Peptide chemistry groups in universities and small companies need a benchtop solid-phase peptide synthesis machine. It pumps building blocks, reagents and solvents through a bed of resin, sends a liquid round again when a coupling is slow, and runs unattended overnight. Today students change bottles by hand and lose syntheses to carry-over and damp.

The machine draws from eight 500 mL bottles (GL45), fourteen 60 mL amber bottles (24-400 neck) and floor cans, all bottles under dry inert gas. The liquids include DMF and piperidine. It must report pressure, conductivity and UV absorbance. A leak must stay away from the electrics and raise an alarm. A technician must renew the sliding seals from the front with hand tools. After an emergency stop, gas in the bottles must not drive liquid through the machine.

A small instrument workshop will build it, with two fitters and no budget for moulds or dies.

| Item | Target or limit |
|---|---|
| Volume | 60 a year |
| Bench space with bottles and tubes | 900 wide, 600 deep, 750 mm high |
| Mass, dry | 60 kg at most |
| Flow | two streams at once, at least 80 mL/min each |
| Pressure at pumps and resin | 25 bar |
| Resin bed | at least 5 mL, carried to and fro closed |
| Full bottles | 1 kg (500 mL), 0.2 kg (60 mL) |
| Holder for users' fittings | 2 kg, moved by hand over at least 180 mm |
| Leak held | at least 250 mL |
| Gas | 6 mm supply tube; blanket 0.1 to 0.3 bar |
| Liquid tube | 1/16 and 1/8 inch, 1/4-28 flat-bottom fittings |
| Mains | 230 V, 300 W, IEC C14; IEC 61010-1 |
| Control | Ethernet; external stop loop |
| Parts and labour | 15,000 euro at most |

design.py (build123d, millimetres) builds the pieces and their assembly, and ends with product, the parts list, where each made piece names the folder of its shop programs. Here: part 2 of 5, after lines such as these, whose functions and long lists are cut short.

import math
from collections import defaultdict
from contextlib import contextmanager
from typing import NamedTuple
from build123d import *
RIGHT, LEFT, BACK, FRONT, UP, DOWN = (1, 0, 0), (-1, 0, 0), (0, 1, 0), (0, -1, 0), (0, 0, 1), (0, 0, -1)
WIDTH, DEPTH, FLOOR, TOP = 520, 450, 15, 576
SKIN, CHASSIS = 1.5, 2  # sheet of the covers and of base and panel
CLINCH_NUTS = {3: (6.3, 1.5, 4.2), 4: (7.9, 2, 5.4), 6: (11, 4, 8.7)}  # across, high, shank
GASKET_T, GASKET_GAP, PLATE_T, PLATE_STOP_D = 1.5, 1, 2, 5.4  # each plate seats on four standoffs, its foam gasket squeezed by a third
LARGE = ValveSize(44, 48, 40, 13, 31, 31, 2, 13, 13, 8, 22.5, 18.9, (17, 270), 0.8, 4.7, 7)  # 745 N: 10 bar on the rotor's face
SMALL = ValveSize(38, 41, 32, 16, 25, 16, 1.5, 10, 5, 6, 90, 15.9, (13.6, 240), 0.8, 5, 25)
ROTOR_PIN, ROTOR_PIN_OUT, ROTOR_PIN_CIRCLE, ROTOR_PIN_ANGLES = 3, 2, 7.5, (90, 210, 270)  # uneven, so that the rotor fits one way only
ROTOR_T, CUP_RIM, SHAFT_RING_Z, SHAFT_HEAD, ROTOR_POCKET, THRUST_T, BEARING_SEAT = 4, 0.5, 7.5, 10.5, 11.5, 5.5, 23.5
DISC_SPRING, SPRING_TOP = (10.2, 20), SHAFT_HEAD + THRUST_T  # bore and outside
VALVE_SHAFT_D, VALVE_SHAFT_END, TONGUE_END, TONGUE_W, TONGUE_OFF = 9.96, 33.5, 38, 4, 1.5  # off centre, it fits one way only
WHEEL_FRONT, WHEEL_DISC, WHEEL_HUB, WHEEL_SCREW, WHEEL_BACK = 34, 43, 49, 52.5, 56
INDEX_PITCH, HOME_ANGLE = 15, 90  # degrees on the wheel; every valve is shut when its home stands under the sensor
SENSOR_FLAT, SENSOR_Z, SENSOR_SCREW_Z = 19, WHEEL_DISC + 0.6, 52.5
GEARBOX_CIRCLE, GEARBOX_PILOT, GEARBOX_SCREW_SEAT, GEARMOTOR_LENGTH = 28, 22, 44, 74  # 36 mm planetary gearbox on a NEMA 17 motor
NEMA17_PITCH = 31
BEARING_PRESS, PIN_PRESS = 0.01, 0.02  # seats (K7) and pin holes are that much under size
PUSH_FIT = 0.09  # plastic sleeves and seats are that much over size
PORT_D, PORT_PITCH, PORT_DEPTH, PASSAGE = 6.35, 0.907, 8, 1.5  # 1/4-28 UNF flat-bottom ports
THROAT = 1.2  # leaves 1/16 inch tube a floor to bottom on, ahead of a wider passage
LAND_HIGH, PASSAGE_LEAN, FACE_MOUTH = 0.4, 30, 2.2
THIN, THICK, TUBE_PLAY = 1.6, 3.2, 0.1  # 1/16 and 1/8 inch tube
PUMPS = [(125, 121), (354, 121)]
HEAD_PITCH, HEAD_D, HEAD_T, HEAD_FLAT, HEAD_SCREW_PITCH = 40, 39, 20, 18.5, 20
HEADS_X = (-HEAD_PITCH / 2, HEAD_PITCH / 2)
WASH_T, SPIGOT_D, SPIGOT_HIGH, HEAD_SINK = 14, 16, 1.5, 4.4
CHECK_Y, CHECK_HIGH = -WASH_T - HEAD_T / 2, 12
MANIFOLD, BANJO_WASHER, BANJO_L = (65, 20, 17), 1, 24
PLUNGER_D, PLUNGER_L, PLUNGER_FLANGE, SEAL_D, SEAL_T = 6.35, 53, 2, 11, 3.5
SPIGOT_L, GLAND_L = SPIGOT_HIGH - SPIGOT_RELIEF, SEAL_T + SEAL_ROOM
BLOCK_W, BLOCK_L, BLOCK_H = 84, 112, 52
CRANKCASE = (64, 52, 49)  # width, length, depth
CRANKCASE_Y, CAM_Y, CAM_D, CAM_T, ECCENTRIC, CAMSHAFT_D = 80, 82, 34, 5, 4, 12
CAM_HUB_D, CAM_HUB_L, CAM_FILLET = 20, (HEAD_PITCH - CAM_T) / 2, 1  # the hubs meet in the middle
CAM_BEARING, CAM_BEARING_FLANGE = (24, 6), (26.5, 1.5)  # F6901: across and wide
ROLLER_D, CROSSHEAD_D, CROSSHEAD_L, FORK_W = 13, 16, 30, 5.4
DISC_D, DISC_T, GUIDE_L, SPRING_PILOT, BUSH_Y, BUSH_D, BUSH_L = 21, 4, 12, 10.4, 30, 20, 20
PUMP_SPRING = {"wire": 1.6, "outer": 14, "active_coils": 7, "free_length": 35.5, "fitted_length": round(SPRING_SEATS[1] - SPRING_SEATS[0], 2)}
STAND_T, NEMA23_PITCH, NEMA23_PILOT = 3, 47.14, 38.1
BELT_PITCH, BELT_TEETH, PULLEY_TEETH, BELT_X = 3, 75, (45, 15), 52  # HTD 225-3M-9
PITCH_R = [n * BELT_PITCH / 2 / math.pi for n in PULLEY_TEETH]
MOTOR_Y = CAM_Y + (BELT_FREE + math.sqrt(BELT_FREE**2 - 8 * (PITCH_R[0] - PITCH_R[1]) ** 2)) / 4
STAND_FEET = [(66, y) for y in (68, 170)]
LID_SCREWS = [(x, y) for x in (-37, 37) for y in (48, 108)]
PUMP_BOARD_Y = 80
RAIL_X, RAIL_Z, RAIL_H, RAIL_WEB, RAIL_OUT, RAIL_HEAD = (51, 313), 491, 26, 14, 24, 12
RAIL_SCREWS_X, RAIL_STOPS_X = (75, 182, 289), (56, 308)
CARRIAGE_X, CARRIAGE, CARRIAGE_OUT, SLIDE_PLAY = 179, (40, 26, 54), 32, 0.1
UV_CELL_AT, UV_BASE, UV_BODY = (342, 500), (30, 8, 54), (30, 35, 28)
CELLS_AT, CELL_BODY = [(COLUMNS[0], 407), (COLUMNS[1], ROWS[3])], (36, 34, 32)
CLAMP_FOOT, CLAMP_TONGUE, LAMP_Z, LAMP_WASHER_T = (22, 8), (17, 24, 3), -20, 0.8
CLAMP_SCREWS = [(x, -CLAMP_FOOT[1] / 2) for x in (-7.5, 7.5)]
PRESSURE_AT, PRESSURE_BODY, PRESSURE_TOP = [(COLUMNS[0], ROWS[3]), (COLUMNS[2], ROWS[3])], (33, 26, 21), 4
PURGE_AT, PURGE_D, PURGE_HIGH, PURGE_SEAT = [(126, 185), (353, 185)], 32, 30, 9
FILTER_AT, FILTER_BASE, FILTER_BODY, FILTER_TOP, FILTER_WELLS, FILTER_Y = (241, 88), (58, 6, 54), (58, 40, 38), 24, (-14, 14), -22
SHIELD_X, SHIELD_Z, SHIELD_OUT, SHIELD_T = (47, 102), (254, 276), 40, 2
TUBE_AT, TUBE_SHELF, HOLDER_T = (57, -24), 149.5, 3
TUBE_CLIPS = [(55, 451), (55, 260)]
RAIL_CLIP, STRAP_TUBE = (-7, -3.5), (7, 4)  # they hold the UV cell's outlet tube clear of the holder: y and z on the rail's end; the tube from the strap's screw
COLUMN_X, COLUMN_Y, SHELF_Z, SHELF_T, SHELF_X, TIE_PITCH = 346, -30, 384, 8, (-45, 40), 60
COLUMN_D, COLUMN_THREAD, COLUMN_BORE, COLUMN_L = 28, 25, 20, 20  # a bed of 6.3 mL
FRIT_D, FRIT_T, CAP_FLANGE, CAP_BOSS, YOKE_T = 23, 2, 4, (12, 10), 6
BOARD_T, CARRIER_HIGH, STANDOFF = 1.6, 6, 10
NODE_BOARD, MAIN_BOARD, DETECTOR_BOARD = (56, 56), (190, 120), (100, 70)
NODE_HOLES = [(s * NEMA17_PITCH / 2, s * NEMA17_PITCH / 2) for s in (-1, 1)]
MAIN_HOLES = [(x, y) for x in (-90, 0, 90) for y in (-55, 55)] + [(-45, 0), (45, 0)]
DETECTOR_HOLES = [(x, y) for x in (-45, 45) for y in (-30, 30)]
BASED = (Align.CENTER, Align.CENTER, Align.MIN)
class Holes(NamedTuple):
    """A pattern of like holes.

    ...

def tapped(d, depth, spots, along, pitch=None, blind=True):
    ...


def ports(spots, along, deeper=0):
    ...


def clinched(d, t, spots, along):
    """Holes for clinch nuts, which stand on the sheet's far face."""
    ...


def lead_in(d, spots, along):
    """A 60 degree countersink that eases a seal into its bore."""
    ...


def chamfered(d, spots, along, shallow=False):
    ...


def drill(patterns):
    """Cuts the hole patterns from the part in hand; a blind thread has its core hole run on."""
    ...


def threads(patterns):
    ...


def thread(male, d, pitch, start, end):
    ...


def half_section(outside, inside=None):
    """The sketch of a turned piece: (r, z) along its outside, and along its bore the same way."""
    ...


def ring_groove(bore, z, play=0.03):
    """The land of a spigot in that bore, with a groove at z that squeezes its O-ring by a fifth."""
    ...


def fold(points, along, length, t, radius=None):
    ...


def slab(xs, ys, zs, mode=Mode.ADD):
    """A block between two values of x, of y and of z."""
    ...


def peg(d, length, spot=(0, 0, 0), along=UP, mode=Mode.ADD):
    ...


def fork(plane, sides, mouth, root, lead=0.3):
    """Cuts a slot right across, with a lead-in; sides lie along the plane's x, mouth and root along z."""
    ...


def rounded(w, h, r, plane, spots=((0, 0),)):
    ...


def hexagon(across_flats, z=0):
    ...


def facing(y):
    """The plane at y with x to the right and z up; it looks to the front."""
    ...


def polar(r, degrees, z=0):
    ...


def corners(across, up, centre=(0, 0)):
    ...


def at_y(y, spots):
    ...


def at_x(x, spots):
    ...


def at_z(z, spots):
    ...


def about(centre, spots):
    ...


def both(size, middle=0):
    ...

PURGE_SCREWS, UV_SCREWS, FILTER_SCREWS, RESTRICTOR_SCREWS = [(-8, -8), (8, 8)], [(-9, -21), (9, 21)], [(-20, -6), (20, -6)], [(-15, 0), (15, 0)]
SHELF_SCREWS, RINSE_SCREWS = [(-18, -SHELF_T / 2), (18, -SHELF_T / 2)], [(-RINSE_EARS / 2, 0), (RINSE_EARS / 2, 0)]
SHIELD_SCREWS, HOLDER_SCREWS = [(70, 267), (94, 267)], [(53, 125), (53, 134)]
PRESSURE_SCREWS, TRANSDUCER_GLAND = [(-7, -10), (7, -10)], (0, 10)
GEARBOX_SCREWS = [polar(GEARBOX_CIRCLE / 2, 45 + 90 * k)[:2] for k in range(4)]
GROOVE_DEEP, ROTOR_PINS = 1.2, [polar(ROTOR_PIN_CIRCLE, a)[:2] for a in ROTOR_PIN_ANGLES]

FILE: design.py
ROTOR_HOLES = [Holes("flat", ROTOR_PIN + 0.1, ROTOR_PIN_OUT + 0.1, at_z(ROTOR_T, ROTOR_PINS), DOWN, blind=True)]
SHAFT_HOLES = [Holes("ream", ROTOR_PIN - PIN_PRESS, 4.6, at_z(ROTOR_T, ROTOR_PINS), UP, blind=True)]


def rotor_section(size):
    """A 25 bar rotor seals on a small raised land, so that light springs and a short lever keep its friction low."""
    r, land = size.rotor / 2 - 0.03, size.land / 2
    face = [(land, 0), (land + LAND_HIGH, LAND_HIGH), (r - 0.2, LAND_HIGH), (r, LAND_HIGH + 0.2)] if land < r else [(r - 0.2, 0), (r, 0.2)]
    return [*face, (r, ROTOR_T - 0.4), (r - 0.4, ROTOR_T)]


def valve_rotor(size):
    w = size.groove
    with BuildPart() as rotor:
        revolve(half_section(rotor_section(size)), Axis.Z)
        extrude(rounded(size.face_circle + w, w, w, Plane.XY, [(size.face_circle / 2, 0)]), GROOVE_DEEP, mode=Mode.SUBTRACT)
        drill(ROTOR_HOLES)
    return rotor.part


def make_large_rotor():
    return valve_rotor(LARGE)


def make_small_rotor():
    return valve_rotor(SMALL)


def shaft_section(size):
    """A cup in its head backs the whole rotor and holds its rim; the O-ring keeps seepage out of springs, bearings and cabinet."""
    groove, r, cup = ring_groove(size.pocket, SHAFT_RING_Z, 0.1)[2:], VALVE_SHAFT_D / 2, size.rotor / 2
    head = groove[0][0]
    outside = [
        (head - 0.2, CUP_RIM), (head, CUP_RIM + 0.2), *groove, (head, SHAFT_HEAD - 0.3), (head - 0.3, SHAFT_HEAD),
        (r, SHAFT_HEAD), (r, TONGUE_END - 0.5), (r - 0.5, TONGUE_END),
    ]
    return outside, [(cup + 0.2, CUP_RIM), (cup, CUP_RIM + 0.2), (cup, ROTOR_T), (0, ROTOR_T), (0, TONGUE_END)]


def valve_shaft(size):
    with BuildPart() as shaft:
        revolve(half_section(*shaft_section(size)), Axis.Z)
        for cheek, out in zip(both(TONGUE_W - 0.06, TONGUE_OFF), both(12)):
            slab(both(12), (cheek, out), (VALVE_SHAFT_END, TONGUE_END), Mode.SUBTRACT)
        drill(SHAFT_HOLES)
    return shaft.part


def make_large_shaft():
    return valve_shaft(LARGE)


def make_small_shaft():
    return valve_shaft(SMALL)


INDEX_WHEEL = [
    (6.5, WHEEL_FRONT), (7, WHEEL_FRONT + 0.5), (7, WHEEL_DISC), (10.6, WHEEL_DISC), (10.6, WHEEL_DISC + 1.2),
    (7, WHEEL_DISC + 1.2), (7, WHEEL_HUB), (9, WHEEL_HUB), (9, WHEEL_BACK - 0.3), (8.7, WHEEL_BACK),
]
WHEEL_BORE = Holes("ream", 8, 15.5, [(0, 0, WHEEL_BACK)], DOWN, blind=True)
WHEEL_SLOT, WHEEL_SLOT_END = both(TONGUE_W, TONGUE_OFF), TONGUE_END + 0.5
WHEEL_HOLES = [
    Holes("drill", 1, 1.2, [polar(9.2, HOME_ANGLE + a, WHEEL_DISC) for a in range(INDEX_PITCH, 360, INDEX_PITCH)], UP),  # the missing hole is home
    tapped(4, 5.8, [(0, 9, WHEEL_SCREW)], FRONT, blind=False),
]


def make_index_wheel():
    with BuildPart() as wheel:
        revolve(half_section(INDEX_WHEEL), Axis.Z)
        fork(Plane.YZ, WHEEL_SLOT, WHEEL_FRONT, WHEEL_SLOT_END)
        drill([WHEEL_BORE, *WHEEL_HOLES])
    return wheel.part


def make_board_carrier():
    with BuildPart() as carrier:
        extrude(rounded(NEMA17_PITCH + 7, NEMA17_PITCH + 7, 3.5, Plane.XY), 2)
        extrude(rounded(NEMA17_PITCH - 6, NEMA17_PITCH - 6, 4, Plane.XY), 2, mode=Mode.SUBTRACT)
        with GridLocations(NEMA17_PITCH, NEMA17_PITCH, 2, 2):
            Cylinder(3.2, CARRIER_HIGH, align=BASED)
        drill([Holes("cut", 3.4, CARRIER_HIGH, at_z(0, NODE_HOLES), UP)])
    return carrier.part


# ================================================================ pumps
HEAD_SCREWS = corners(HEAD_SCREW_PITCH, HEAD_SCREW_PITCH)
BLOCK_SCREWS = [s for x in HEADS_X for s in about((x, 0), HEAD_SCREWS)]
CHAMBER_END, CHECK_THREAD = 16, 7
CHECK_FLOOR, CHECK_WASHER = CHECK_THREAD + 2.2, (8.8, 1)  # a PEEK washer on the port's floor seals each cartridge: across and thick
PUMP_HEAD = (
    [
        (SPIGOT_D / 2 - 0.32, -SPIGOT_L), (SPIGOT_D / 2 - 0.02, 0.3 - SPIGOT_L), (SPIGOT_D / 2 - 0.02, 0),
        (HEAD_D / 2 - 0.3, 0), (HEAD_D / 2, 0.3), (HEAD_D / 2, HEAD_T - 0.8), (HEAD_D / 2 - 0.8, HEAD_T),
    ],
    [
        (SEAL_D / 2 + 0.3, -SPIGOT_L), (SEAL_D / 2, 0.5 - SPIGOT_L), (SEAL_D / 2, GLAND_L - SPIGOT_HIGH),
        (3.5, GLAND_L - SPIGOT_HIGH), (3.5, CHAMBER_END), (0, CHAMBER_END), (0, HEAD_T),
    ],
)
HEAD_HOLES = [Holes("flat", 7.5, HEAD_SINK, at_z(HEAD_T, HEAD_SCREWS), DOWN, blind=True), Holes("drill", 4.5, HEAD_T, at_z(HEAD_T, HEAD_SCREWS), DOWN)] + [
    hole for side in (-1, 1) for hole in (
        Holes("port", 10, CHECK_THREAD, [(0, side * HEAD_FLAT, HEAD_T / 2)], (0, -side, 0), 1, True),
        Holes("drill", 2, HEAD_FLAT - 2.5, [(0, side * HEAD_FLAT, HEAD_T / 2)], (0, -side, 0)),
    )
]


def make_pump_head():
    """z runs forward from its seat on the wash block; M10 x 1 check valve ports above and below."""
    with BuildPart() as head:
        revolve(half_section(*PUMP_HEAD), Axis.Z)
        for side in (-1, 1):
            slab(both(HEAD_D), (side * HEAD_FLAT, side * HEAD_D), (0, HEAD_T), Mode.SUBTRACT)
        drill(HEAD_HOLES)
    return head.part


HEAD_AXES, RINSE_Y = [(x, 0) for x in HEADS_X], -8.7
WASH_SCREWS = [(HEADS_X[0], 14.5), (HEADS_X[1], -14.5)]  # under the heads: they hold the springs, and catch before these bear
WEEP_D, WEEP_Y, WEEP_Z, WEEPS_X = 3, -WASH_T / 2, -6.5, both(30)  # they pass between the screws and drip in front of the plate
PORT_SEAT_T = 2
RINSE_PORTS = [ports([(side * HEAD_PITCH, RINSE_Y, 0)], (-side, 0, 0), PORT_SEAT_T) for side in (-1, 1)]
WASH_BLOCK_HOLES = [
    Holes("bore", SPIGOT_D, SPIGOT_HIGH, at_y(-WASH_T, HEAD_AXES), BACK, blind=True),
    chamfered(SPIGOT_D, at_y(-WASH_T, HEAD_AXES), BACK, True),
    Holes("bore", DISC_D, SPIGOT_HIGH, at_y(0, HEAD_AXES), FRONT, blind=True),
    chamfered(DISC_D, at_y(0, HEAD_AXES), FRONT, True),
    Holes("bore", SEAL_D, SPIGOT_HIGH + GLAND_L, at_y(0, HEAD_AXES), FRONT, blind=True),
    lead_in(SEAL_D + 0.8, at_y(-SPIGOT_HIGH, HEAD_AXES), FRONT),
    Holes("flat", 9, WASH_T - 2 * SPIGOT_HIGH, at_y(0, HEAD_AXES), FRONT, blind=True),
    Holes("drill", 7, WASH_T, at_y(0, HEAD_AXES), FRONT),
    Holes("drill", 4.5, WASH_T, at_y(0, BLOCK_SCREWS + WASH_SCREWS), FRONT),
    Holes("flat", 7.5, HEAD_SINK, at_y(-WASH_T, WASH_SCREWS), BACK, blind=True),
    Holes("drill", WEEP_D, 2 - WEEP_Y, [(x, 0, WEEP_Z) for x in WEEPS_X], FRONT, blind=True),
    Holes("drill", WEEP_D, HEAD_PITCH / 2 + WEEP_Z, [(x, WEEP_Y, -HEAD_PITCH / 2) for x in WEEPS_X], UP, blind=True),
] + [hole for port in RINSE_PORTS for hole in (port, Holes("drill", 3, HEAD_PITCH, port.spots, port.along))]


def make_wash_block():
    """Rinse liquid runs from end to end through a chamber behind each main seal. What passes a wash seal weeps out below, over the tray."""
    with BuildPart() as block:
        extrude(rounded(2 * HEAD_PITCH, HEAD_PITCH, HEAD_PITCH, facing(0)), WASH_T)
        drill(WASH_BLOCK_HOLES)
    return block.part


PORT_SEAT_R = (RINSE_PORTS[0].core + PUSH_FIT) / 2
PORT_SEAT = [(PORT_SEAT_R - 0.3, 0), (PORT_SEAT_R, 0.3), (PORT_SEAT_R, PORT_SEAT_T - 0.3), (PORT_SEAT_R - 0.3, PORT_SEAT_T)]
PORT_SEAT_BORE = Holes("drill", THROAT, PORT_SEAT_T, [(0, 0, PORT_SEAT_T)], DOWN)


def make_port_seat():
    """The floor of a rinse port, whose long gallery is wider than the tube; the ferrule presses it tight."""
    with BuildPart() as floor:
        revolve(half_section(PORT_SEAT), Axis.Z)
        drill([PORT_SEAT_BORE])
    return floor.part


MANIFOLD_HOLES = [Holes("drill", 6.5, MANIFOLD[2], [(x, 0, 0) for x in HEADS_X], DOWN)] + [
    hole for side in (-1, 1) for hole in (
        ports([(side * MANIFOLD[0] / 2, 0, -MANIFOLD[2] / 2)], (-side, 0, 0)),
        Holes("drill", 3, MANIFOLD[0] / 2, [(side * MANIFOLD[0] / 2, 0, -MANIFOLD[2] / 2)], (-side, 0, 0)),
    )
]


def make_inlet_manifold():
    with BuildPart() as manifold:
        extrude(rounded(*MANIFOLD[:2], 1, Plane.XY), -MANIFOLD[2])
        drill(MANIFOLD_HOLES)
    return manifold.part


STAND_SCREWS = corners(30, 36, (CAM_Y, 0))
CRANKCASE_FRONT, SIDE_WALL = CRANKCASE_Y - CRANKCASE[1] / 2, (BLOCK_W - CRANKCASE[0]) / 2
REAR_WALL, CAM_SCREWS_X = BLOCK_L - CRANKCASE_Y - CRANKCASE[1] / 2, both(CAM_HUB_L)
PUMP_BLOCK_HOLES = [
    Holes("drill", CROSSHEAD_D + 1, CRANKCASE_FRONT + 2, at_y(0, HEAD_AXES), BACK),
    Holes("bore", BUSH_D, BUSH_Y + BUSH_L, at_y(0, HEAD_AXES), BACK, blind=True),
    Holes("bore", DISC_D, DISC_T - SPIGOT_HIGH, at_y(0, HEAD_AXES), BACK, blind=True),
    chamfered(DISC_D, at_y(0, HEAD_AXES), BACK),
    chamfered(BUSH_D, at_y(DISC_T - SPIGOT_HIGH, HEAD_AXES), BACK),
    tapped(4, 12, at_y(0, BLOCK_SCREWS), BACK),
    tapped(4, 17, at_y(0, WASH_SCREWS), BACK),
    tapped(3, 7.5, at_z(BLOCK_H / 2, LID_SCREWS), DOWN),
    tapped(4, SIDE_WALL, at_x(BLOCK_W / 2, STAND_SCREWS), LEFT, blind=False),
    tapped(8, REAR_WALL, [(HEADS_X[0], BLOCK_L, 0)], FRONT, 1, blind=False),
    Holes("drill", 5, REAR_WALL, [(x, BLOCK_L, 0) for x in CAM_SCREWS_X], FRONT),  # for the key of the cams' set screws
    Holes("bore", CAM_BEARING[0] - BEARING_PRESS, BLOCK_W, [(BLOCK_W / 2, CAM_Y, 0)], LEFT),  # both F6901 seats in one pass
] + [
    hole for side in (-1, 1) for hole in (
        Holes("flat", CAM_BEARING_FLANGE[0] + 0.5, CAM_BEARING_FLANGE[1], [(side * BLOCK_W / 2, CAM_Y, 0)], (-side, 0, 0), blind=True),
        chamfered(CAM_BEARING[0] - BEARING_PRESS, [(side * (BLOCK_W / 2 - CAM_BEARING_FLANGE[1]), CAM_Y, 0)], (-side, 0, 0)),
    )
]


def make_pump_block():
    with BuildPart() as block:
        slab(both(BLOCK_W), (0, BLOCK_L), both(BLOCK_H))
        extrude(rounded(*CRANKCASE[:2], 6.5, Plane.XY.offset(BLOCK_H / 2), [(0, CRANKCASE_Y)]), -CRANKCASE[2], mode=Mode.SUBTRACT)
        drill(PUMP_BLOCK_HOLES)
    return block.part


PUMP_LID_HOLES = [
    Holes("cut", 3.4, CHASSIS, at_z(0, LID_SCREWS), UP), clinched(3, CHASSIS, at_z(CHASSIS, about((0, PUMP_BOARD_Y), NODE_HOLES)), DOWN)
]


def make_pump_lid():
    with BuildPart() as lid:
        extrude(rounded(BLOCK_W, 70, 3, Plane.XY, [(0, 78)]), CHASSIS)
        drill(PUMP_LID_HOLES)
    return lid.part


STAND_X, STAND_FOOT = BLOCK_W / 2 + STAND_T, FLOOR + CHASSIS - PUMPS[0][1]
PUMP_STAND_HOLES = [
    Holes("cut", 4.5, STAND_T, at_x(STAND_X, STAND_SCREWS), LEFT),
    Holes("cut", 20, STAND_T, [(STAND_X, CAM_Y, 0)], LEFT),
    Holes("cut", 4.5, STAND_T, at_z(STAND_FOOT, STAND_FEET), UP),
]


def make_pump_stand():
    outside = Plane.YZ.offset(STAND_X)
    with BuildPart() as stand:
        fold(at_y(56, [(STAND_X - STAND_T, 32), (STAND_X - STAND_T, STAND_FOOT), (STAND_X + 42, STAND_FOOT)]), BACK, 126, STAND_T)
        extrude(rounded(7.5, 4.5, 4.5, outside, corners(NEMA23_PITCH, NEMA23_PITCH, (MOTOR_Y, 0))), -STAND_T, mode=Mode.SUBTRACT)  # slots tension the belt
        extrude(rounded(NEMA23_PILOT + 3.3, NEMA23_PILOT + 0.3, NEMA23_PILOT, outside, [(MOTOR_Y, 0)]), -STAND_T, mode=Mode.SUBTRACT)
        drill(PUMP_STAND_HOLES)
    return stand.part


CAMSHAFT_R = CAMSHAFT_D / 2 - 0.01  # it slides through bearings and cams
CAMSHAFT = [
    (7.2, -BLOCK_W / 2 - 3),
    (7.5, -BLOCK_W / 2 - 2.7),
    (7.5, -BLOCK_W / 2),
    (CAMSHAFT_R, -BLOCK_W / 2),
    (CAMSHAFT_R, BELT_X + 9.5),
    (CAMSHAFT_R - 0.5, BELT_X + 10),
]
PULLEY_SCREW_X, SHAFT_FLAT, FLAT_L = BELT_X - 3.5, 5.5, 6
CAM_FLATS, PULLEY_FLAT = [both(FLAT_L, x) for x in CAM_SCREWS_X], both(FLAT_L, PULLEY_SCREW_X)


def make_camshaft():
    with BuildPart() as shaft:
        revolve(half_section(CAMSHAFT), Axis.Z)
        for zs in CAM_FLATS:
            slab((SHAFT_FLAT, CAMSHAFT_D), both(CAMSHAFT_D), zs, Mode.SUBTRACT)
        slab(both(CAMSHAFT_D), (SHAFT_FLAT, CAMSHAFT_D), PULLEY_FLAT, Mode.SUBTRACT)
    return shaft.part


SLEEVE_L = BLOCK_W / 2 - CAM_BEARING[1] - CAM_HUB_L - CAM_T - 0.1
CAM_SLEEVE = ([(7.5, 0), (7.75, 0.25), (7.75, SLEEVE_L - 0.25), (7.5, SLEEVE_L)], [(6.55, 0), (6.05, 0.5), (6.05, SLEEVE_L - 0.5), (6.55, SLEEVE_L)])


def make_cam_sleeve():
    """Between a cam and its bearing: it puts the cam in line with the crosshead's fork."""
    with BuildPart() as sleeve:
        revolve(half_section(*CAM_SLEEVE), Axis.Z)
    return sleeve.part


# One set screw, square to the throw: two cams hub to hub are then half a turn apart
CAM_HOLES = [tapped(4, CAM_HUB_D / 2 - 5, [(0, -CAM_HUB_D / 2, CAM_T + CAM_HUB_L / 2)], BACK, blind=False)]


def make_cam():
    with BuildPart() as cam:
        peg(CAM_D, CAM_T, (ECCENTRIC, 0, 0))
        peg(CAM_HUB_D, CAM_HUB_L, (0, 0, CAM_T))
        fillet(cam.edges().filter_by_position(Axis.Z, CAM_T, CAM_T).sort_by(SortBy.LENGTH)[0], CAM_FILLET)
        peg(CAMSHAFT_D, CAM_T + CAM_HUB_L, mode=Mode.SUBTRACT)
        drill(CAM_HOLES)
    return cam.part


FORK_END, FORK_ROOT, CROSSHEAD_R = 8.5, -7.5, CROSSHEAD_D / 2 - 0.02
CROSSHEAD = [(CROSSHEAD_R - 0.5, -CROSSHEAD_L), (CROSSHEAD_R, 0.5 - CROSSHEAD_L), (CROSSHEAD_R, FORK_END - 0.8), (CROSSHEAD_R - 0.8, FORK_END)]
CROSSHEAD_HOLES = [Holes("ream", 4 - PIN_PRESS, CROSSHEAD_D, [(CROSSHEAD_D / 2, 0, 0)], LEFT)]


def make_crosshead():
    """z = 0 is the roller's pin; the fork straddles the cam, which keeps it from turning. The plunger floats on its flat end."""
    with BuildPart() as crosshead:
        revolve(half_section(CROSSHEAD), Axis.Z)
        fork(Plane.XZ, both(FORK_W), FORK_END, FORK_ROOT, 0.8)
        drill(CROSSHEAD_HOLES)
    return crosshead.part


COVER_DISC = [
    (DISC_D / 2 - 0.32, 0), (DISC_D / 2 - 0.02, 0.3), (DISC_D / 2 - 0.02, DISC_T - 0.3), (DISC_D / 2 - 0.32, DISC_T),
    (SPRING_PILOT / 2, DISC_T), (SPRING_PILOT / 2, GUIDE_L - 0.8), (SPRING_PILOT / 2 - 0.8, GUIDE_L),
]
GUIDE_BORE = Holes("ream", 6.4, GUIDE_L, [(0, 0, GUIDE_L)], DOWN)
DISH_D, DISH_DEEP, SEAL_BACKER, BACKER_SLOT = 18, 2, (8, 11.5), 3  # the backer: bore and outside of a slotted ring behind the seal's heel


def make_cover_disc():
    """Centres the wash block, shuts in the wash seal, seats the spring and guides the plunger.

    Seepage drops off the plunger in the dish, ahead of the guide, and reaches the weep hole however the disc is turned.
    """
    with BuildPart() as disc:
        revolve(half_section(COVER_DISC), Axis.Z)
        with BuildSketch():
            Circle(DISH_D / 2)
            Circle(SEAL_BACKER[1] / 2, mode=Mode.SUBTRACT)
            Circle(SEAL_BACKER[0] / 2)
            with PolarLocations(sum(SEAL_BACKER) / 4, 4):
                Rectangle(BACKER_SLOT, BACKER_SLOT)
        extrude(amount=DISH_DEEP, mode=Mode.SUBTRACT)
        drill([GUIDE_BORE])
    return disc.part


def make_plunger_spring():
    with BuildPart() as spring:
        peg(PUMP_SPRING["outer"], PUMP_SPRING["fitted_length"])
        peg(PUMP_SPRING["outer"] - 2 * PUMP_SPRING["wire"], PUMP_SPRING["fitted_length"], mode=Mode.SUBTRACT)
    return spring.part


# ================================================================ rail and holder carriage
RAIL_HOLES = [
    tapped(4, 9, [(x, 0, 0) for x in RAIL_SCREWS_X], FRONT),
    Holes("ream", 3 - PIN_PRESS, 6.8, [(x, -8, RAIL_WEB / 2) for x in RAIL_STOPS_X], DOWN, blind=True),
    tapped(3, 6.5, [(RAIL_X[1], *RAIL_CLIP)], LEFT),
]


def make_rail():
    with BuildPart() as rail:
        slab(RAIL_X, (-RAIL_OUT, RAIL_HEAD - RAIL_OUT), both(RAIL_H))
        slab(RAIL_X, (RAIL_HEAD - RAIL_OUT, 0), both(RAIL_WEB))
        drill(RAIL_HOLES)
    return rail.part


THUMB_Y, CARRIAGE_BACK = RAIL_HEAD / 2 - RAIL_OUT, CARRIAGE[1] - CARRIAGE_OUT
CARRIAGE_CHANNEL = (RAIL_HEAD + 2 * SLIDE_PLAY, RAIL_H + 2 * SLIDE_PLAY)
CARRIAGE_HOLES = [tapped(4, (CARRIAGE[2] - CARRIAGE_CHANNEL[1]) / 2, [(0, THUMB_Y, side * CARRIAGE[2] / 2)], (0, 0, -side), blind=False) for side in (-1, 1)] + [
    tapped(4, 8, at_y(-CARRIAGE_OUT, corners(28, 42)), BACK)  # for a column clip
]


def make_carriage():
    with BuildPart() as carriage:
        extrude(rounded(CARRIAGE[0], CARRIAGE[2], 4, facing(CARRIAGE_BACK)), CARRIAGE[1])
        slab(both(50), both(CARRIAGE_CHANNEL[0], THUMB_Y), both(CARRIAGE_CHANNEL[1]), Mode.SUBTRACT)
        slab(both(50), (THUMB_Y, 0), both(RAIL_WEB + 1), Mode.SUBTRACT)
        drill(CARRIAGE_HOLES)
    return carriage.part


# ================================================================ flow cells
UV_FLOW_Y, UV_PATH, UV_SHOULDER, MIRROR = -21, 2, -18, (4, 3)  # the beam crosses the stream to a mirror and comes back: 25 uL
UV_CELL_HOLES = [
    Holes("bore", 10, -UV_SHOULDER, [(0, 0, 0)], FRONT, blind=True),  # takes the optical head's snout
    Holes("ream", MIRROR[0], UV_PATH / 2 + MIRROR[1] - UV_FLOW_Y, [(0, 0, 0)], FRONT, blind=True),
    lead_in(11, [(0, 0, 0)], FRONT),
    tapped(3, UV_BASE[1], at_y(0, UV_SCREWS), FRONT, blind=False),
] + [
    hole for side in (-1, 1) for hole in (
        ports([(0, UV_FLOW_Y, side * UV_BODY[2] / 2)], (0, 0, -side)),
        Holes("drill", THROAT, UV_BODY[2] / 2 - 1, [(0, UV_FLOW_Y, side * UV_BODY[2] / 2)], (0, 0, -side)),
    )
]


def make_uv_cell():
    with BuildPart() as cell:
        extrude(rounded(UV_BASE[0], UV_BASE[2], 2, facing(0)), UV_BASE[1])
        slab(both(UV_BODY[0]), (-UV_BODY[1], 0), both(UV_BODY[2]))
        drill(UV_CELL_HOLES)
    return cell.part


CELL_FLOW_Y, PROBE_PORT = -28, Holes("port", 10, 20.5, [(0, 0, 0)], FRONT, 1, True)
CELL_HOLES = [PROBE_PORT, Holes("flat", 6, 2 - CELL_FLOW_Y, [(0, 0, 0)], FRONT, blind=True), lead_in(7, [(0, -PROBE_PORT.core_depth, 0)], FRONT)] + [
    hole for side in (-1, 1) for hole in (
        ports([(side * CELL_BODY[0] / 2, CELL_FLOW_Y, 0)], (-side, 0, 0)),
        Holes("drill", PASSAGE, CELL_BODY[0] / 2 - 2, [(side * CELL_BODY[0] / 2, CELL_FLOW_Y, 0)], (-side, 0, 0)),
    )
]


def make_conductivity_cell():
    with BuildPart() as cell:
        extrude(rounded(CELL_BODY[0], CELL_BODY[2], 2, facing(0)), CELL_BODY[1])
        drill(CELL_HOLES)
    return cell.part


CLAMP_OUT = CELL_BODY[1] + CLAMP_TONGUE[2]
CELL_CLAMP_HOLES = [
    Holes("drill", 3.4, CLAMP_OUT, at_y(0, CLAMP_SCREWS), FRONT), tapped(4, 8, [(0, -CLAMP_OUT, -CLAMP_FOOT[1] / 2)], BACK)  # the thread takes a tube clip
]


def make_cell_clamp():
    with BuildPart() as clamp:
        slab(both(CLAMP_FOOT[0]), (-CLAMP_OUT, 0), (-CLAMP_FOOT[1], 0))
        slab(both(CLAMP_TONGUE[0]), (-CLAMP_OUT, -CELL_BODY[1]), (0, CLAMP_TONGUE[1]))
        drill(CELL_CLAMP_HOLES)
    return clamp.part


PRESSURE_FLOW = (-PRESSURE_BODY[1] / 2, PRESSURE_TOP - 13)
TRANSDUCER_SCREWS = [(-12, -21), (12, -5)]
PRESSURE_HOLES = [
    Holes("bore", 8, 6, [(0, PRESSURE_FLOW[0], PRESSURE_TOP)], DOWN, blind=True),
    lead_in(9, [(0, PRESSURE_FLOW[0], PRESSURE_TOP)], DOWN),
    Holes("drill", 3, 14, [(0, PRESSURE_FLOW[0], PRESSURE_TOP)], DOWN, blind=True),
    tapped(3, 7, at_z(PRESSURE_TOP, TRANSDUCER_SCREWS), DOWN),
    tapped(3, 6.8, at_y(0, PRESSURE_SCREWS), FRONT),
] + [hole for side in (-1, 1) for hole in (ports([(side * PRESSURE_BODY[0] / 2, *PRESSURE_FLOW)], (-side, 0, 0)), Holes("drill", PASSAGE, PRESSURE_BODY[0] / 2 - 0.5, [(side * PRESSURE_BODY[0] / 2, *PRESSURE_FLOW)], (-side, 0, 0)))]


def make_pressure_block():
    with BuildPart() as block:
        extrude(rounded(PRESSURE_BODY[0], PRESSURE_BODY[2], 2, facing(0), [(0, PRESSURE_TOP - PRESSURE_BODY[2] / 2)]), PRESSURE_BODY[1])
        drill(PRESSURE_HOLES)
    return block.part


FILTER_BOTTOM, FILTER_INLETS, WELL_THREAD, GALLERY_Z, RISERS_X = FILTER_TOP - FILTER_BODY[2], (-10, 10), 8, -2.5, both(23)
WELL_FLOOR, CARTRIDGE, WELL_SEAL = FILTER_TOP - WELL_THREAD - 2.2, (8, 12), (14.6, 2)
WELLS, GALLERY_MOUTH = [(x, FILTER_Y, FILTER_TOP) for x in FILTER_WELLS], (FILTER_BODY[0] / 2, FILTER_Y, GALLERY_Z)
FILTER_HOLES = [
    Holes("port", 16, WELL_THREAD, WELLS, DOWN, 1, True),
    Holes("flat", 11, WELL_THREAD + 3, WELLS, DOWN, blind=True),  # spreads the flow under the frit
    Holes("flat", CARTRIDGE[0], FILTER_TOP - WELL_FLOOR + CARTRIDGE[1], WELLS, DOWN, blind=True),
    Holes("drill", 2.5, WELL_FLOOR - CARTRIDGE[1] - GALLERY_Z, [(x, FILTER_Y, WELL_FLOOR - CARTRIDGE[1]) for x in RISERS_X], DOWN, blind=True),
    ports([(x, FILTER_Y, FILTER_BOTTOM) for x in FILTER_INLETS], UP),
    Holes("drill", THROAT, GALLERY_Z - FILTER_BOTTOM, [(x, FILTER_Y, FILTER_BOTTOM) for x in FILTER_INLETS], UP, blind=True),
    ports([GALLERY_MOUTH], LEFT),
    Holes("drill", 3.5, GALLERY_MOUTH[0] - RISERS_X[0], [GALLERY_MOUTH], LEFT, blind=True),
    tapped(4, 9, at_y(0, FILTER_SCREWS), FRONT),
]


def make_filter_block():
    """Both pumps meet in a plugged cross gallery. The left well holds the mixer and the filter, the right one the relief valve."""
    with BuildPart() as block:
        extrude(rounded(FILTER_BASE[0], FILTER_BASE[2], 2, facing(0)), FILTER_BASE[1])
        slab(both(FILTER_BODY[0]), (-FILTER_BODY[1], 0), (FILTER_BOTTOM, FILTER_TOP))
        drill(FILTER_HOLES)
    return block.part


CAP_HEXAGON, CAP_HEAD = 19, (0.3, 5.2)
FILTER_CAP = [
    (7, -WELL_THREAD - 0.2), (7.3, -WELL_THREAD + 0.1), (7.3, -WELL_THREAD + 0.7), (8, -WELL_THREAD + 1.4), (8, -2), (7.2, -2),
    (7.2, CAP_HEAD[0]), (11, CAP_HEAD[0]), (11, CAP_HEAD[1] - 0.5), (10.5, CAP_HEAD[1]),
]
FILTER_CAP_HOLES = [
    ports([(0, 0, CAP_HEAD[1])], DOWN),
    Holes("flat", 11, 0.8, [(0, 0, FILTER_CAP[0][1])], UP, blind=True),
    Holes("drill", THROAT, CAP_HEAD[1] - PORT_DEPTH - FILTER_CAP[0][1], [(0, 0, FILTER_CAP[0][1])], UP),
]

def make_filter_cap():
    with BuildPart() as cap:
        revolve(half_section(FILTER_CAP), Axis.Z)
        extrude(hexagon(CAP_HEXAGON), 10, both=True, mode=Mode.INTERSECT)
        drill(FILTER_CAP_HOLES)
    return cap.part


# ---------------------------------------------------------------- purge valves: z runs forward from the panel
PURGE_THREAD, PURGE_BORE, PURGE_RING_Z, PURGE_FLOW_Z, PURGE_OUT_Z, PURGE_DRAIN_Z = 10, 8, 14, 5.5, 7.5, 11
PURGE_TAP = Holes("port", PURGE_THREAD, 10.5, [(0, 0, PURGE_HIGH)], DOWN, 1, True)
PURGE_CORE = (PURGE_TAP.core / 2, PURGE_HIGH - PURGE_TAP.core_depth)
PURGE_BODY = (
    [(PURGE_D / 2 - 0.3, 0), (PURGE_D / 2, 0.3), (PURGE_D / 2, PURGE_HIGH - 1.5), (PURGE_D / 2 - 1.5, PURGE_HIGH)],
    [
        (0, 0), (0, PURGE_SEAT), (PURGE_BORE / 2, PURGE_SEAT), (PURGE_BORE / 2, PURGE_CORE[1] - 0.9), PURGE_CORE,
        (PURGE_CORE[0], PURGE_HIGH - 0.5), (PURGE_THREAD / 2, PURGE_HIGH),
    ],
)
PURGE_PORTS = {"left": ((-1, 0), PURGE_FLOW_Z), "right": ((1, 0), PURGE_FLOW_Z), "out": ((0, 1), PURGE_OUT_Z), "drain": ((0, -1), PURGE_DRAIN_Z)}
PURGE_HOLES = [Holes("drill", 2, PURGE_HIGH - PURGE_FLOW_Z + 0.5, [(0, 0, PURGE_HIGH)], DOWN, blind=True), tapped(3, 6.8, at_z(0, PURGE_SCREWS), UP)] + [
    hole
    for (x, y), z in PURGE_PORTS.values()
    for hole in (
        ports([(x * PURGE_D / 2, y * PURGE_D / 2, z)], (-x, -y, 0)),
        Holes("drill", PASSAGE, PURGE_D / 2 - 0.5, [(x * PURGE_D / 2, y * PURGE_D / 2, z)], (-x, -y, 0), blind=True),
    )
]


def make_purge_body():
    """Both heads' lines meet under the seat and leave upward; the drain below is piped to waste."""
    with BuildPart() as body:
        revolve(half_section(*PURGE_BODY), Axis.Z)
        drill([PURGE_TAP, *PURGE_HOLES])
    return body.part


KNOB_GRIP = (10, PURGE_HIGH + 5, PURGE_HIGH + 14)  # width, from, to
STEM_GROOVE, STEM_THREAD, STEM_RELIEF = ring_groove(PURGE_BORE, PURGE_RING_Z), (PURGE_HIGH - 10, PURGE_HIGH), (4.2, PURGE_HIGH + 2)
PURGE_KNOB = [
    (2, PURGE_SEAT), (2.3, PURGE_SEAT + 0.3), (2.3, STEM_GROOVE[0][1]), *STEM_GROOVE, (STEM_GROOVE[-1][0], STEM_THREAD[0]),
    (PURGE_THREAD / 2 - 0.7, STEM_THREAD[0]), (PURGE_THREAD / 2, STEM_THREAD[0] + 0.7), (PURGE_THREAD / 2, STEM_THREAD[1]),
    (STEM_RELIEF[0], STEM_THREAD[1]), STEM_RELIEF, (14, STEM_RELIEF[1]), (14, KNOB_GRIP[2] - 1.5), (12.5, KNOB_GRIP[2]),
]


def make_purge_knob():
    """Its flat tip shuts the drain; one turn opens it, with the O-ring still in its bore."""
    with BuildPart() as knob:
        revolve(half_section(PURGE_KNOB), Axis.Z)
        for side in (-1, 1):
            slab((side * KNOB_GRIP[0] / 2, side * 20), both(30), KNOB_GRIP[1:], Mode.SUBTRACT)
    return knob.part


# ---------------------------------------------------------------- column
TIE_RODS = [(-TIE_PITCH / 2, 0), (TIE_PITCH / 2, 0)]
SHELF_HOLES = [
    Holes("drill", 12.2, SHELF_T, [(0, COLUMN_Y, 0)], DOWN),
    tapped(6, SHELF_T, at_z(0, about((0, COLUMN_Y), TIE_RODS)), DOWN, blind=False),
    tapped(4, 9, at_y(0, SHELF_SCREWS), FRONT),
    tapped(4, -SHELF_X[0] - TIE_PITCH / 2 - 2, [(SHELF_X[0], COLUMN_Y, -SHELF_T / 2)], RIGHT, blind=False),
]
SHELF_OUT = 18 - COLUMN_Y


def make_column_shelf():
    with BuildPart() as shelf:
        extrude(rounded(SHELF_X[1] - SHELF_X[0], SHELF_OUT, 4, Plane.XY, [(sum(SHELF_X) / 2, -SHELF_OUT / 2)]), -SHELF_T)
        drill(SHELF_HOLES)
    return shelf.part


TUBE_THREAD, TUBE_RELIEF, TUBE_FLATS, BOSS_FLATS = 5.5, 2, 26, 10
TUBE_END = [
    (COLUMN_THREAD / 2 - 0.7, 0), (COLUMN_THREAD / 2, 0.7), (COLUMN_THREAD / 2, TUBE_THREAD), (COLUMN_THREAD / 2 - 0.8, TUBE_THREAD),
    (COLUMN_THREAD / 2 - 0.8, TUBE_THREAD + TUBE_RELIEF), (COLUMN_D / 2 - 0.2, TUBE_THREAD + TUBE_RELIEF), (COLUMN_D / 2, TUBE_THREAD + TUBE_RELIEF + 0.2),
]
COLUMN_TUBE = (TUBE_END + [(r, COLUMN_L - z) for r, z in TUBE_END[::-1]], [(COLUMN_BORE / 2, 0), (COLUMN_BORE / 2, COLUMN_L)])


def make_column_tube():
    """A cap screws onto each end, so that the column is packed and carried closed."""
    with BuildPart() as tube:
        revolve(half_section(*COLUMN_TUBE), Axis.Z)
        for side in (-1, 1):
            slab(both(COLUMN_D), (side * TUBE_FLATS / 2, side * COLUMN_D), (0, COLUMN_L), Mode.SUBTRACT)
    return tube.part


CAP_RIM, CAP_RELIEF = -12.5, (-CAP_FLANGE - 3.5, -CAP_FLANGE - 1)
COLUMN_CAP = (
    [
        (COLUMN_D / 2 - 0.2, CAP_RIM), (COLUMN_D / 2, CAP_RIM + 0.2), (COLUMN_D / 2, -0.3), (COLUMN_D / 2 - 0.3, 0),
        (CAP_BOSS[0] / 2, 0), (CAP_BOSS[0] / 2, CAP_BOSS[1] - 0.5), (CAP_BOSS[0] / 2 - 0.5, CAP_BOSS[1]),
    ],
    [
        (COLUMN_THREAD / 2, CAP_RIM), (COLUMN_THREAD / 2, CAP_RELIEF[0]), (COLUMN_THREAD / 2 + 0.2, CAP_RELIEF[0]),
        (COLUMN_THREAD / 2 + 0.2, CAP_RELIEF[1]), (FRIT_D / 2 + 0.05, CAP_RELIEF[1]), (FRIT_D / 2 + 0.05, -CAP_FLANGE), (0, -CAP_FLANGE), (0, CAP_BOSS[1]),
    ],
)
COLUMN_CAP_HOLES = [
    ports([(0, 0, CAP_BOSS[1])], DOWN),
    Holes("drill", PASSAGE, CAP_BOSS[1] + CAP_FLANGE, [(0, 0, CAP_BOSS[1])], DOWN),
    Holes("flat", 18, 0.6, [(0, 0, -CAP_FLANGE)], UP, blind=True),
]


def make_column_cap():
    """z = 0 is its outer face. It squeezes the frit's ring on the tube's end; the recess spreads the flow."""
    with BuildPart() as cap:
        revolve(half_section(*COLUMN_CAP), Axis.Z)
        for side in (-1, 1):
            slab(both(CAP_BOSS[0]), (side * BOSS_FLATS / 2, side * CAP_BOSS[0]), (2, CAP_BOSS[1]), Mode.SUBTRACT)
        drill(COLUMN_CAP_HOLES)
    return cap.part


def make_column_yoke():
    with BuildPart() as yoke:
        extrude(rounded(TIE_PITCH + 18, 44, 16, Plane.XY), YOKE_T)
        drill([Holes("cut", 6.6, YOKE_T, at_z(0, TIE_RODS), UP), Holes("cut", 12.4, YOKE_T, [(0, 0, 0)], UP)])
    return yoke.part


# ---------------------------------------------------------------- rinse brackets
def make_pump_shield():
    with BuildPart() as shield:
        fold(at_x(SHIELD_X[0], [(0, SHIELD_Z[0]), (0, SHIELD_Z[1]), (-SHIELD_OUT, SHIELD_Z[1])]), RIGHT, SHIELD_X[1] - SHIELD_X[0], SHIELD_T)
        fillet(shield.edges().filter_by(Axis.Z).group_by(Axis.Y)[0], 6)
        drill([Holes("cut", 3.4, SHIELD_T, at_y(0, [*SHIELD_SCREWS, TUBE_CLIPS[1]]), FRONT)])
    return shield.part


def make_tube_holder():
    with BuildPart() as holder:
        fold(at_x(47, [(0, 119), (0, TUBE_SHELF), (-12, TUBE_SHELF)]), RIGHT, 12, HOLDER_T)
        extrude(rounded(28, 30, 5, Plane.XY.offset(TUBE_SHELF), [TUBE_AT]), -HOLDER_T)
        drill([Holes("cut", 3.4, HOLDER_T, at_y(0, HOLDER_SCREWS), FRONT), Holes("cut", 20.5, HOLDER_T, [(*TUBE_AT, TUBE_SHELF)], DOWN)])
    return holder.part


# ================================================================ boards
def bare_board(size, holes):
    with BuildPart() as board:
        extrude(rounded(*size, 3, Plane.XY), BOARD_T)
        drill([Holes("drill", 3.2, BOARD_T, at_z(0, holes), UP)])
    return board.part


def make_node_board():
    return bare_board(NODE_BOARD, NODE_HOLES)


def make_main_board():
    return bare_board(MAIN_BOARD, MAIN_HOLES)


def make_detector_board():
    return bare_board(DETECTOR_BOARD, DETECTOR_HOLES)


# ================================================================ standard parts
CAP_HEADS, BUTTON_HEADS = {3: (5.5, 3, 2.5), 4: (7, 4, 3)}, {3: (5.7, 1.65, 2), 4: (7.6, 2.2, 2.5)}  # across, high, key
NUTS = {3: (5.5, 2.4), 4: (7, 3.2), 6: (10, 5.2)}
BEARINGS = {6800: (10, 12.9, 19, 5), 6901: (CAMSHAFT_D, 15.8, *CAM_BEARING), 624: (4, 6.9, 13, 5)}  # bore, inner ring, outside, width


def turned(outside, inside=None):
    with BuildPart() as part:
        revolve(half_section(outside, inside), Axis.Z)
    return part.part


def ring(bore, d, z0, z1):
    return turned([(d / 2, z0), (d / 2, z1)], [(bore / 2, z0), (bore / 2, z1)])


def socket_screw(d, length, button=False):
    across, high, key = (BUTTON_HEADS if button else CAP_HEADS)[d]
    head = [
        (across / 2, 0.15 * high), (0.41 * across, 0.62 * high), (0.23 * across, high)
    ] if button else [(across / 2, 0.9 * high), (across / 2 - 0.1 * high, high)]
    with BuildPart() as screw:
        revolve(half_section([(0.38 * d, -length), (d / 2, 0.12 * d - length), (d / 2, 0), (across / 2, 0), *head]), Axis.Z)
        extrude(hexagon(key, high), -0.55 * high, mode=Mode.SUBTRACT)
    return screw.part


def set_screw(d, length):
    with BuildPart() as screw:
        revolve(half_section([(0.39 * d, -length), (d / 2, 0.12 * d - length), (d / 2, 0)]), Axis.Z)
        extrude(hexagon(d / 2), -1.6, mode=Mode.SUBTRACT)
    return screw.part


def hex_nut(d, across=None, high=None):
    across, high = (across, high) if across else NUTS[d]
    with BuildPart() as nut:
        extrude(hexagon(across), high)
        peg(d, high, mode=Mode.SUBTRACT)
    return nut.part


def clinch_nut(d):
    across, high, shank = CLINCH_NUTS[d]
    return turned([(shank / 2, -0.9), (shank / 2, 0), (across / 2, 0), (across / 2, high)], [(d / 2, -0.9), (d / 2, high)])


def pin(d, z0, z1):
    return turned([(0.4 * d, z0), (d / 2, z0 + 0.1 * d), (d / 2, z1 - 0.1 * d), (0.4 * d, z1)])


def stud(d, length):
    return turned([(d / 2, 0), (d / 2, length - 0.12 * d), (0.38 * d, length)])


def bearing_ring(number, outer):
    bore, between, d, width = BEARINGS[number]
    return ring(between + 0.1, d, 0, width) if outer else ring(bore, between, 0, width)


def flanged_ring(number):
    (_, between, d, width), (flange, t) = BEARINGS[number], CAM_BEARING_FLANGE
    return turned(
        [(d / 2 - 0.3, 0), (d / 2, 0.3), (d / 2, width - t), (flange / 2, width - t), (flange / 2, width)],
        [(between / 2 + 0.05, 0), (between / 2 + 0.05, width)],
    )


def o_ring(bore, cord):
    with BuildPart() as part:
        Torus((bore + cord) / 2, cord / 2)
    return part.part


def port_fitting(d, high, tube=THIN):
    """A 1/4-28 fitting whose ferrule seats on the port's floor; z = 0 is the port's mouth."""
    head, bore = [(PORT_D / 2, 0.3), (d / 2, 0.3), (d / 2, high - 0.6), (d / 2 - 0.6, high)], (tube + TUBE_PLAY) / 2
    return turned([*PORT_TIP, *head], [(bore, -PORT_DEPTH), (bore, high)])


def port_nut(high, tube=0):
    """A slim 1/4-28 nut, or without a tube a plug: its hexagon leaves room for a slotted socket between ports 10 apart."""
    with BuildPart() as nut:
        revolve(half_section([*PORT_TIP, (PORT_D / 2, 0.5), (3, 0.7), (3, high)]), Axis.Z)
        extrude(hexagon(PORT_D, 1), high - 1)
        if tube:
            peg(tube + TUBE_PLAY, PORT_DEPTH + high, (0, 0, -PORT_DEPTH), mode=Mode.SUBTRACT)
    return nut.part


PORT_TIP = [(2.6, -PORT_DEPTH), (2.6, -5.5), (PORT_D / 2, -5.5)]
PORT_STUB = [thread(True, PORT_D, PORT_PITCH, 0, -5.5)]
WHITE_FITTING, SHORT_FITTING, BLACK_FITTING = (11, 13), (10, 8), (12, 10)  # across, high


# ================================================================ bought units
GEARBOX_L, OUTPUT_L, OUTPUT_FLAT = 34, 18, 3.5
GEARMOTOR_HOLES = [tapped(3, 6, at_z(0, GEARBOX_SCREWS), UP), tapped(3, 5.5, at_z(GEARMOTOR_LENGTH, NODE_HOLES), DOWN)]


def make_valve_motor():
    with BuildPart() as motor:
        peg(GEARBOX_PILOT - 0.04, 2, along=DOWN)
        peg(36, GEARBOX_L)
        with BuildSketch(Plane.XY.offset(GEARBOX_L)) as frame:
            Rectangle(42, 42)
            chamfer(frame.vertices(), 4)
        extrude(amount=GEARMOTOR_LENGTH - GEARBOX_L)
        slab(both(12), (21, 25), (GEARMOTOR_LENGTH - 14, GEARMOTOR_LENGTH - 6))  # lead socket
        peg(8.1, 12, (0, 0, -2), mode=Mode.SUBTRACT)
        peg(22.2, 8.2, (0, 0, 9.9), mode=Mode.SUBTRACT)
        drill(GEARMOTOR_HOLES)
    return motor.part


def make_valve_motor_output():
    with BuildPart() as output:
        revolve(half_section([(3.5, -OUTPUT_L), (4, 0.5 - OUTPUT_L), (4, 10), (11, 10), (11, 18)]), Axis.Z)
        slab(both(10), (OUTPUT_FLAT, 5), (-OUTPUT_L, -3), Mode.SUBTRACT)
    return output.part


def disc_springs(size):
    """Five discs in series, as fitted: the first one's bore lies on the thrust race, the last one's rim on the housing."""
    (inner, outer), t, land = (d / 2 for d in DISC_SPRING), size.disc, 0.6
    z = [SPRING_TOP + k * size.stack / 5 for k in range(6)]
    outside = [p for k in (0, 2, 4) for p in ((inner + land, z[k]), (outer, z[k + 1] - t), (outer, min(z[k + 1] + t, z[5])))]
    inside = [p for k in (0, 2, 4) for p in ((inner, max(z[k] - t, z[0])), (inner, z[k] + t), (outer - land, z[k + 1]))]
    return turned(outside, inside)


def make_home_sensor():
    """In the valve's frame: its fork straddles the index wheel."""
    with BuildPart() as sensor:
        slab(both(8), (SENSOR_FLAT, SENSOR_FLAT + 3), (SENSOR_Z - 6, SENSOR_SCREW_Z + 4))
        slab(both(5), (7.6, SENSOR_FLAT + 7), both(8, SENSOR_Z))
        slab(both(5), (7, 12), both(3, SENSOR_Z), Mode.SUBTRACT)
        peg(3.2, 3, (0, SENSOR_FLAT, SENSOR_SCREW_Z), BACK, Mode.SUBTRACT)
    return sensor.part


PUMP_MOTOR_L, PUMP_MOTOR_SHAFT, PUMP_MOTOR_FLANGE = 56, 21, 5


def make_pump_motor():
    with BuildPart() as motor:
        extrude(rounded(56.4, 56.4, 4, Plane.XY), -PUMP_MOTOR_L)
        extrude(rounded(18, 18, 4, Plane.XY.offset(-PUMP_MOTOR_FLANGE), corners(56.4, 56.4)), PUMP_MOTOR_FLANGE - PUMP_MOTOR_L, mode=Mode.SUBTRACT)
        peg(NEMA23_PILOT, 1.6)
        slab(both(14), (28.2, 33), (6 - PUMP_MOTOR_L, 14 - PUMP_MOTOR_L))  # lead socket
        peg(6.45, 52, (0, 0, 1.6), DOWN, Mode.SUBTRACT)
        peg(35.4, 34.2, (0, 0, -9.9), DOWN, Mode.SUBTRACT)
        drill([Holes("drill", 5.1, PUMP_MOTOR_FLANGE, at_z(0, corners(NEMA23_PITCH, NEMA23_PITCH)), DOWN)])
    return motor.part


def make_pump_motor_rotor():
    r = 6.35 / 2
    with BuildPart() as rotor:
        revolve(
            half_section([(r, -50), (r, -44), (17.5, -44), (17.5, -10), (r, -10), (r, PUMP_MOTOR_SHAFT - 0.4), (r - 0.4, PUMP_MOTOR_SHAFT)]), Axis.Z
        )
        slab(both(8), (r - 0.5, 5), (3, PUMP_MOTOR_SHAFT), Mode.SUBTRACT)
    return rotor.part


TIP_R, BELT_W = [r - 0.38 for r in PITCH_R], 9
PULLEYS = [(CAMSHAFT_D, 22), (6.35, 16)]  # bore, hub
PULLEY_HOLES = [[tapped(4, hub / 2 - bore / 2 + 0.8, [(0, hub / 2, PULLEY_SCREW_X)], FRONT, blind=False)] for bore, hub in PULLEYS]


def pulley(k):
    """z is the pump's x."""
    (bore, hub), z0, z1 = PULLEYS[k], BELT_X - 0.5, BELT_X + BELT_W + 0.5
    with BuildPart() as wheel:
        with BuildSketch(Plane.XY.offset(z0)):
            Circle(TIP_R[k])
            with PolarLocations(TIP_R[k] - 0.3, PULLEY_TEETH[k]):
                Circle(0.9, mode=Mode.SUBTRACT)
        extrude(amount=z1 - z0)
        peg(hub, z0 - STAND_X - 0.5, (0, 0, z0), DOWN)
        peg(2 * TIP_R[k] + 4, 1, (0, 0, z1)) if k else peg(15, STAND_T + 0.5, (0, 0, BLOCK_W / 2))  # a rim, or a boss against the bearing's inner ring
        peg(bore, 30, (0, 0, BLOCK_W / 2), mode=Mode.SUBTRACT)
        drill(PULLEY_HOLES[k])
    return wheel.part


def make_belt():  # drawn without its teeth
    span, lean = MOTOR_Y - CAM_Y, (TIP_R[0] - TIP_R[1]) / (MOTOR_Y - CAM_Y)
    with BuildPart() as belt:
        for more, mode in ((1.2, Mode.ADD), (0, Mode.SUBTRACT)):
            big, small = (r + more for r in TIP_R)
            on = lambda x, r, side: (x + r * lean, side * r * math.sqrt(1 - lean**2))
            with BuildSketch(Plane.XY.offset(BELT_X)):
                with BuildLine():
                    ThreePointArc(on(0, big, 1), (-big, 0), on(0, big, -1))
                    Line(on(0, big, -1), on(span, small, -1))
                    ThreePointArc(on(span, small, -1), (span + small, 0), on(span, small, 1))
                    Line(on(span, small, 1), on(0, big, 1))
                make_face()
            extrude(amount=BELT_W, dir=UP, mode=mode)
    return belt.part


def make_plunger():
    """The spring holds its flange against the crosshead, on which it is free to slide sideways."""
    r, pilot, flange = PLUNGER_D / 2, SPRING_PILOT / 2, PUMP_SPRING["outer"] / 2
    return turned(
        [(flange, 0), (flange, PLUNGER_FLANGE), (pilot, PLUNGER_FLANGE), (pilot, 7.2), (pilot - 0.8, 8), (r, 8), (r, PLUNGER_L - 0.6), (r - 0.6, PLUNGER_L)]
    )


def make_bush():
    r, bore = BUSH_D / 2 + 0.02, CROSSHEAD_D / 2 + 0.01
    return turned([(r - 0.4, 0), (r, 0.4), (r, BUSH_L - 0.4), (r - 0.4, BUSH_L)], [(bore + 0.4, 0), (bore, 0.4), (bore, BUSH_L - 0.4), (bore + 0.4, BUSH_L)])


def make_plunger_seal():
    """A U-cup, open toward z = SEAL_T; its lips press on the plunger and the bore."""
    inner, outer, heel, lip, press = PLUNGER_D / 2, SEAL_D / 2, 1.2, 0.6, 0.15
    cup = [(outer + press - lip, SEAL_T), (outer - lip, heel), (inner + lip, heel), (inner - press + lip, SEAL_T)]
    return turned(
        [(outer, 0), (outer, heel), (outer + press, SEAL_T - 0.8), (outer + press, SEAL_T), *cup],
        [(inner, 0), (inner, heel), (inner - press, SEAL_T - 0.8), (inner - press, SEAL_T)],
    )


CHECK_PORT = [ports([(0, 0, CHECK_HIGH)], DOWN)]
CHECK_THREADS = [thread(True, 10, 1, 0, -CHECK_THREAD)] + threads(CHECK_PORT)


def check_valve():
    """z = 0 is the head's flat; its shoulder stands clear, so that the nose squeezes the washer. Its ball and seat stay undrawn."""
    r, nose = CHECK_WASHER[0] / 2, CHECK_WASHER[1] - CHECK_FLOOR
    with BuildPart() as valve:
        revolve(half_section([(r, nose), (r, 0.5 - CHECK_THREAD), (5, 0.5 - CHECK_THREAD), (5, 0.8), (5.5, 0.8), (5.5, CHECK_HIGH)]), Axis.Z)
        extrude(hexagon(12, 3), CHECK_HIGH - 3)
        peg(PASSAGE, 30, (0, 0, -12), mode=Mode.SUBTRACT)
        drill(CHECK_PORT)
    return valve.part


def make_banjo_bolt():
    r, gallery = PORT_D / 2, -BANJO_WASHER - MANIFOLD[2] / 2
    with BuildPart() as bolt:
        revolve(
            half_section(
                [(2.7, -BANJO_L), (r, 0.5 - BANJO_L), (r, gallery - 3.5), (2.4, gallery - 2.5), (2.4, gallery + 2.5), (r, gallery + 3.5), (r, 0)]
            ),
            Axis.Z,
        )
        extrude(hexagon(10), 5)
        peg(2.5, BANJO_L + gallery + 2, (0, 0, -BANJO_L), mode=Mode.SUBTRACT)
        peg(2.2, 8, (-4, 0, gallery), RIGHT, Mode.SUBTRACT)
    return bolt.part


def knurled_screw(length, high):
    return turned([(1.6, -length), (2, 0.4 - length), (2, 0), (3.5, 0), (3.5, high - 0.5), (3, high)])


def make_static_mixer():
    (d, length), vanes = CARTRIDGE, 4
    with BuildPart() as mixer:
        add(ring(d - 2, d + PUSH_FIT, -length, 0))
        for k in range(vanes):  # its twisted vanes are drawn flat
            with Locations(Pos(0, 0, -(k + 0.5) * length / vanes) * Rot(0, 0, 90 * k) * Rot(35, 0, 0)):
                Box(d - 1.6, 0.6, 2.6)
    return mixer.part


def make_relief_cartridge():
    """Its flange is clamped like a frit; poppet and spring stay undrawn."""
    r, length, (flange, t) = CARTRIDGE[0] / 2 - 0.05, CARTRIDGE[1] - 0.5, WELL_SEAL
    return turned([(r - 0.4, -length), (r, 0.4 - length), (r, 0), (flange / 2, 0), (flange / 2, t)], [(1, -length), (1, t)])


UV_HEAD, UV_FLANGE, UV_RING_Y = (50, 100, 30), 3, UV_SHOULDER + 2.1


def make_uv_head():
    with BuildPart() as head:
        extrude(rounded(UV_HEAD[0], UV_BASE[2], 3, facing(CHASSIS + UV_FLANGE)), UV_FLANGE)
        slab(both(UV_HEAD[0]), (CHASSIS, UV_HEAD[1]), both(UV_HEAD[2]))
        groove = ring_groove(10, UV_RING_Y)
        tip = MIRROR[0] / 2 - 0.05  # a quartz rod
        snout = turned([(tip, UV_FLOW_Y + UV_PATH / 2), (tip, groove[0][1]), *groove, (groove[-1][0], CHASSIS)])
        add(Plane(origin=(0, 0, 0), z_dir=BACK).location * snout)
        drill([Holes("drill", 3.4, UV_FLANGE, at_y(CHASSIS, UV_SCREWS), BACK)])
    return head.part


PROBE_BARREL, PROBE_RING_Z = PLATE_T + 20, -27.1


def make_conductivity_probe():
    groove = ring_groove(6, PROBE_RING_Z)
    with BuildPart() as probe:
        revolve(
            half_section([(2, CELL_FLOW_Y - PLATE_T - 1), (2, groove[0][1]), *groove, (groove[-1][0], -PROBE_BARREL), (5, -PROBE_BARREL), (5, 18)]),
            Axis.Z,
        )
        extrude(hexagon(14), 5)
    return probe.part


TRANSDUCER_HIGH, TRANSDUCER_RING_Z = 14, PRESSURE_TOP - 3.5
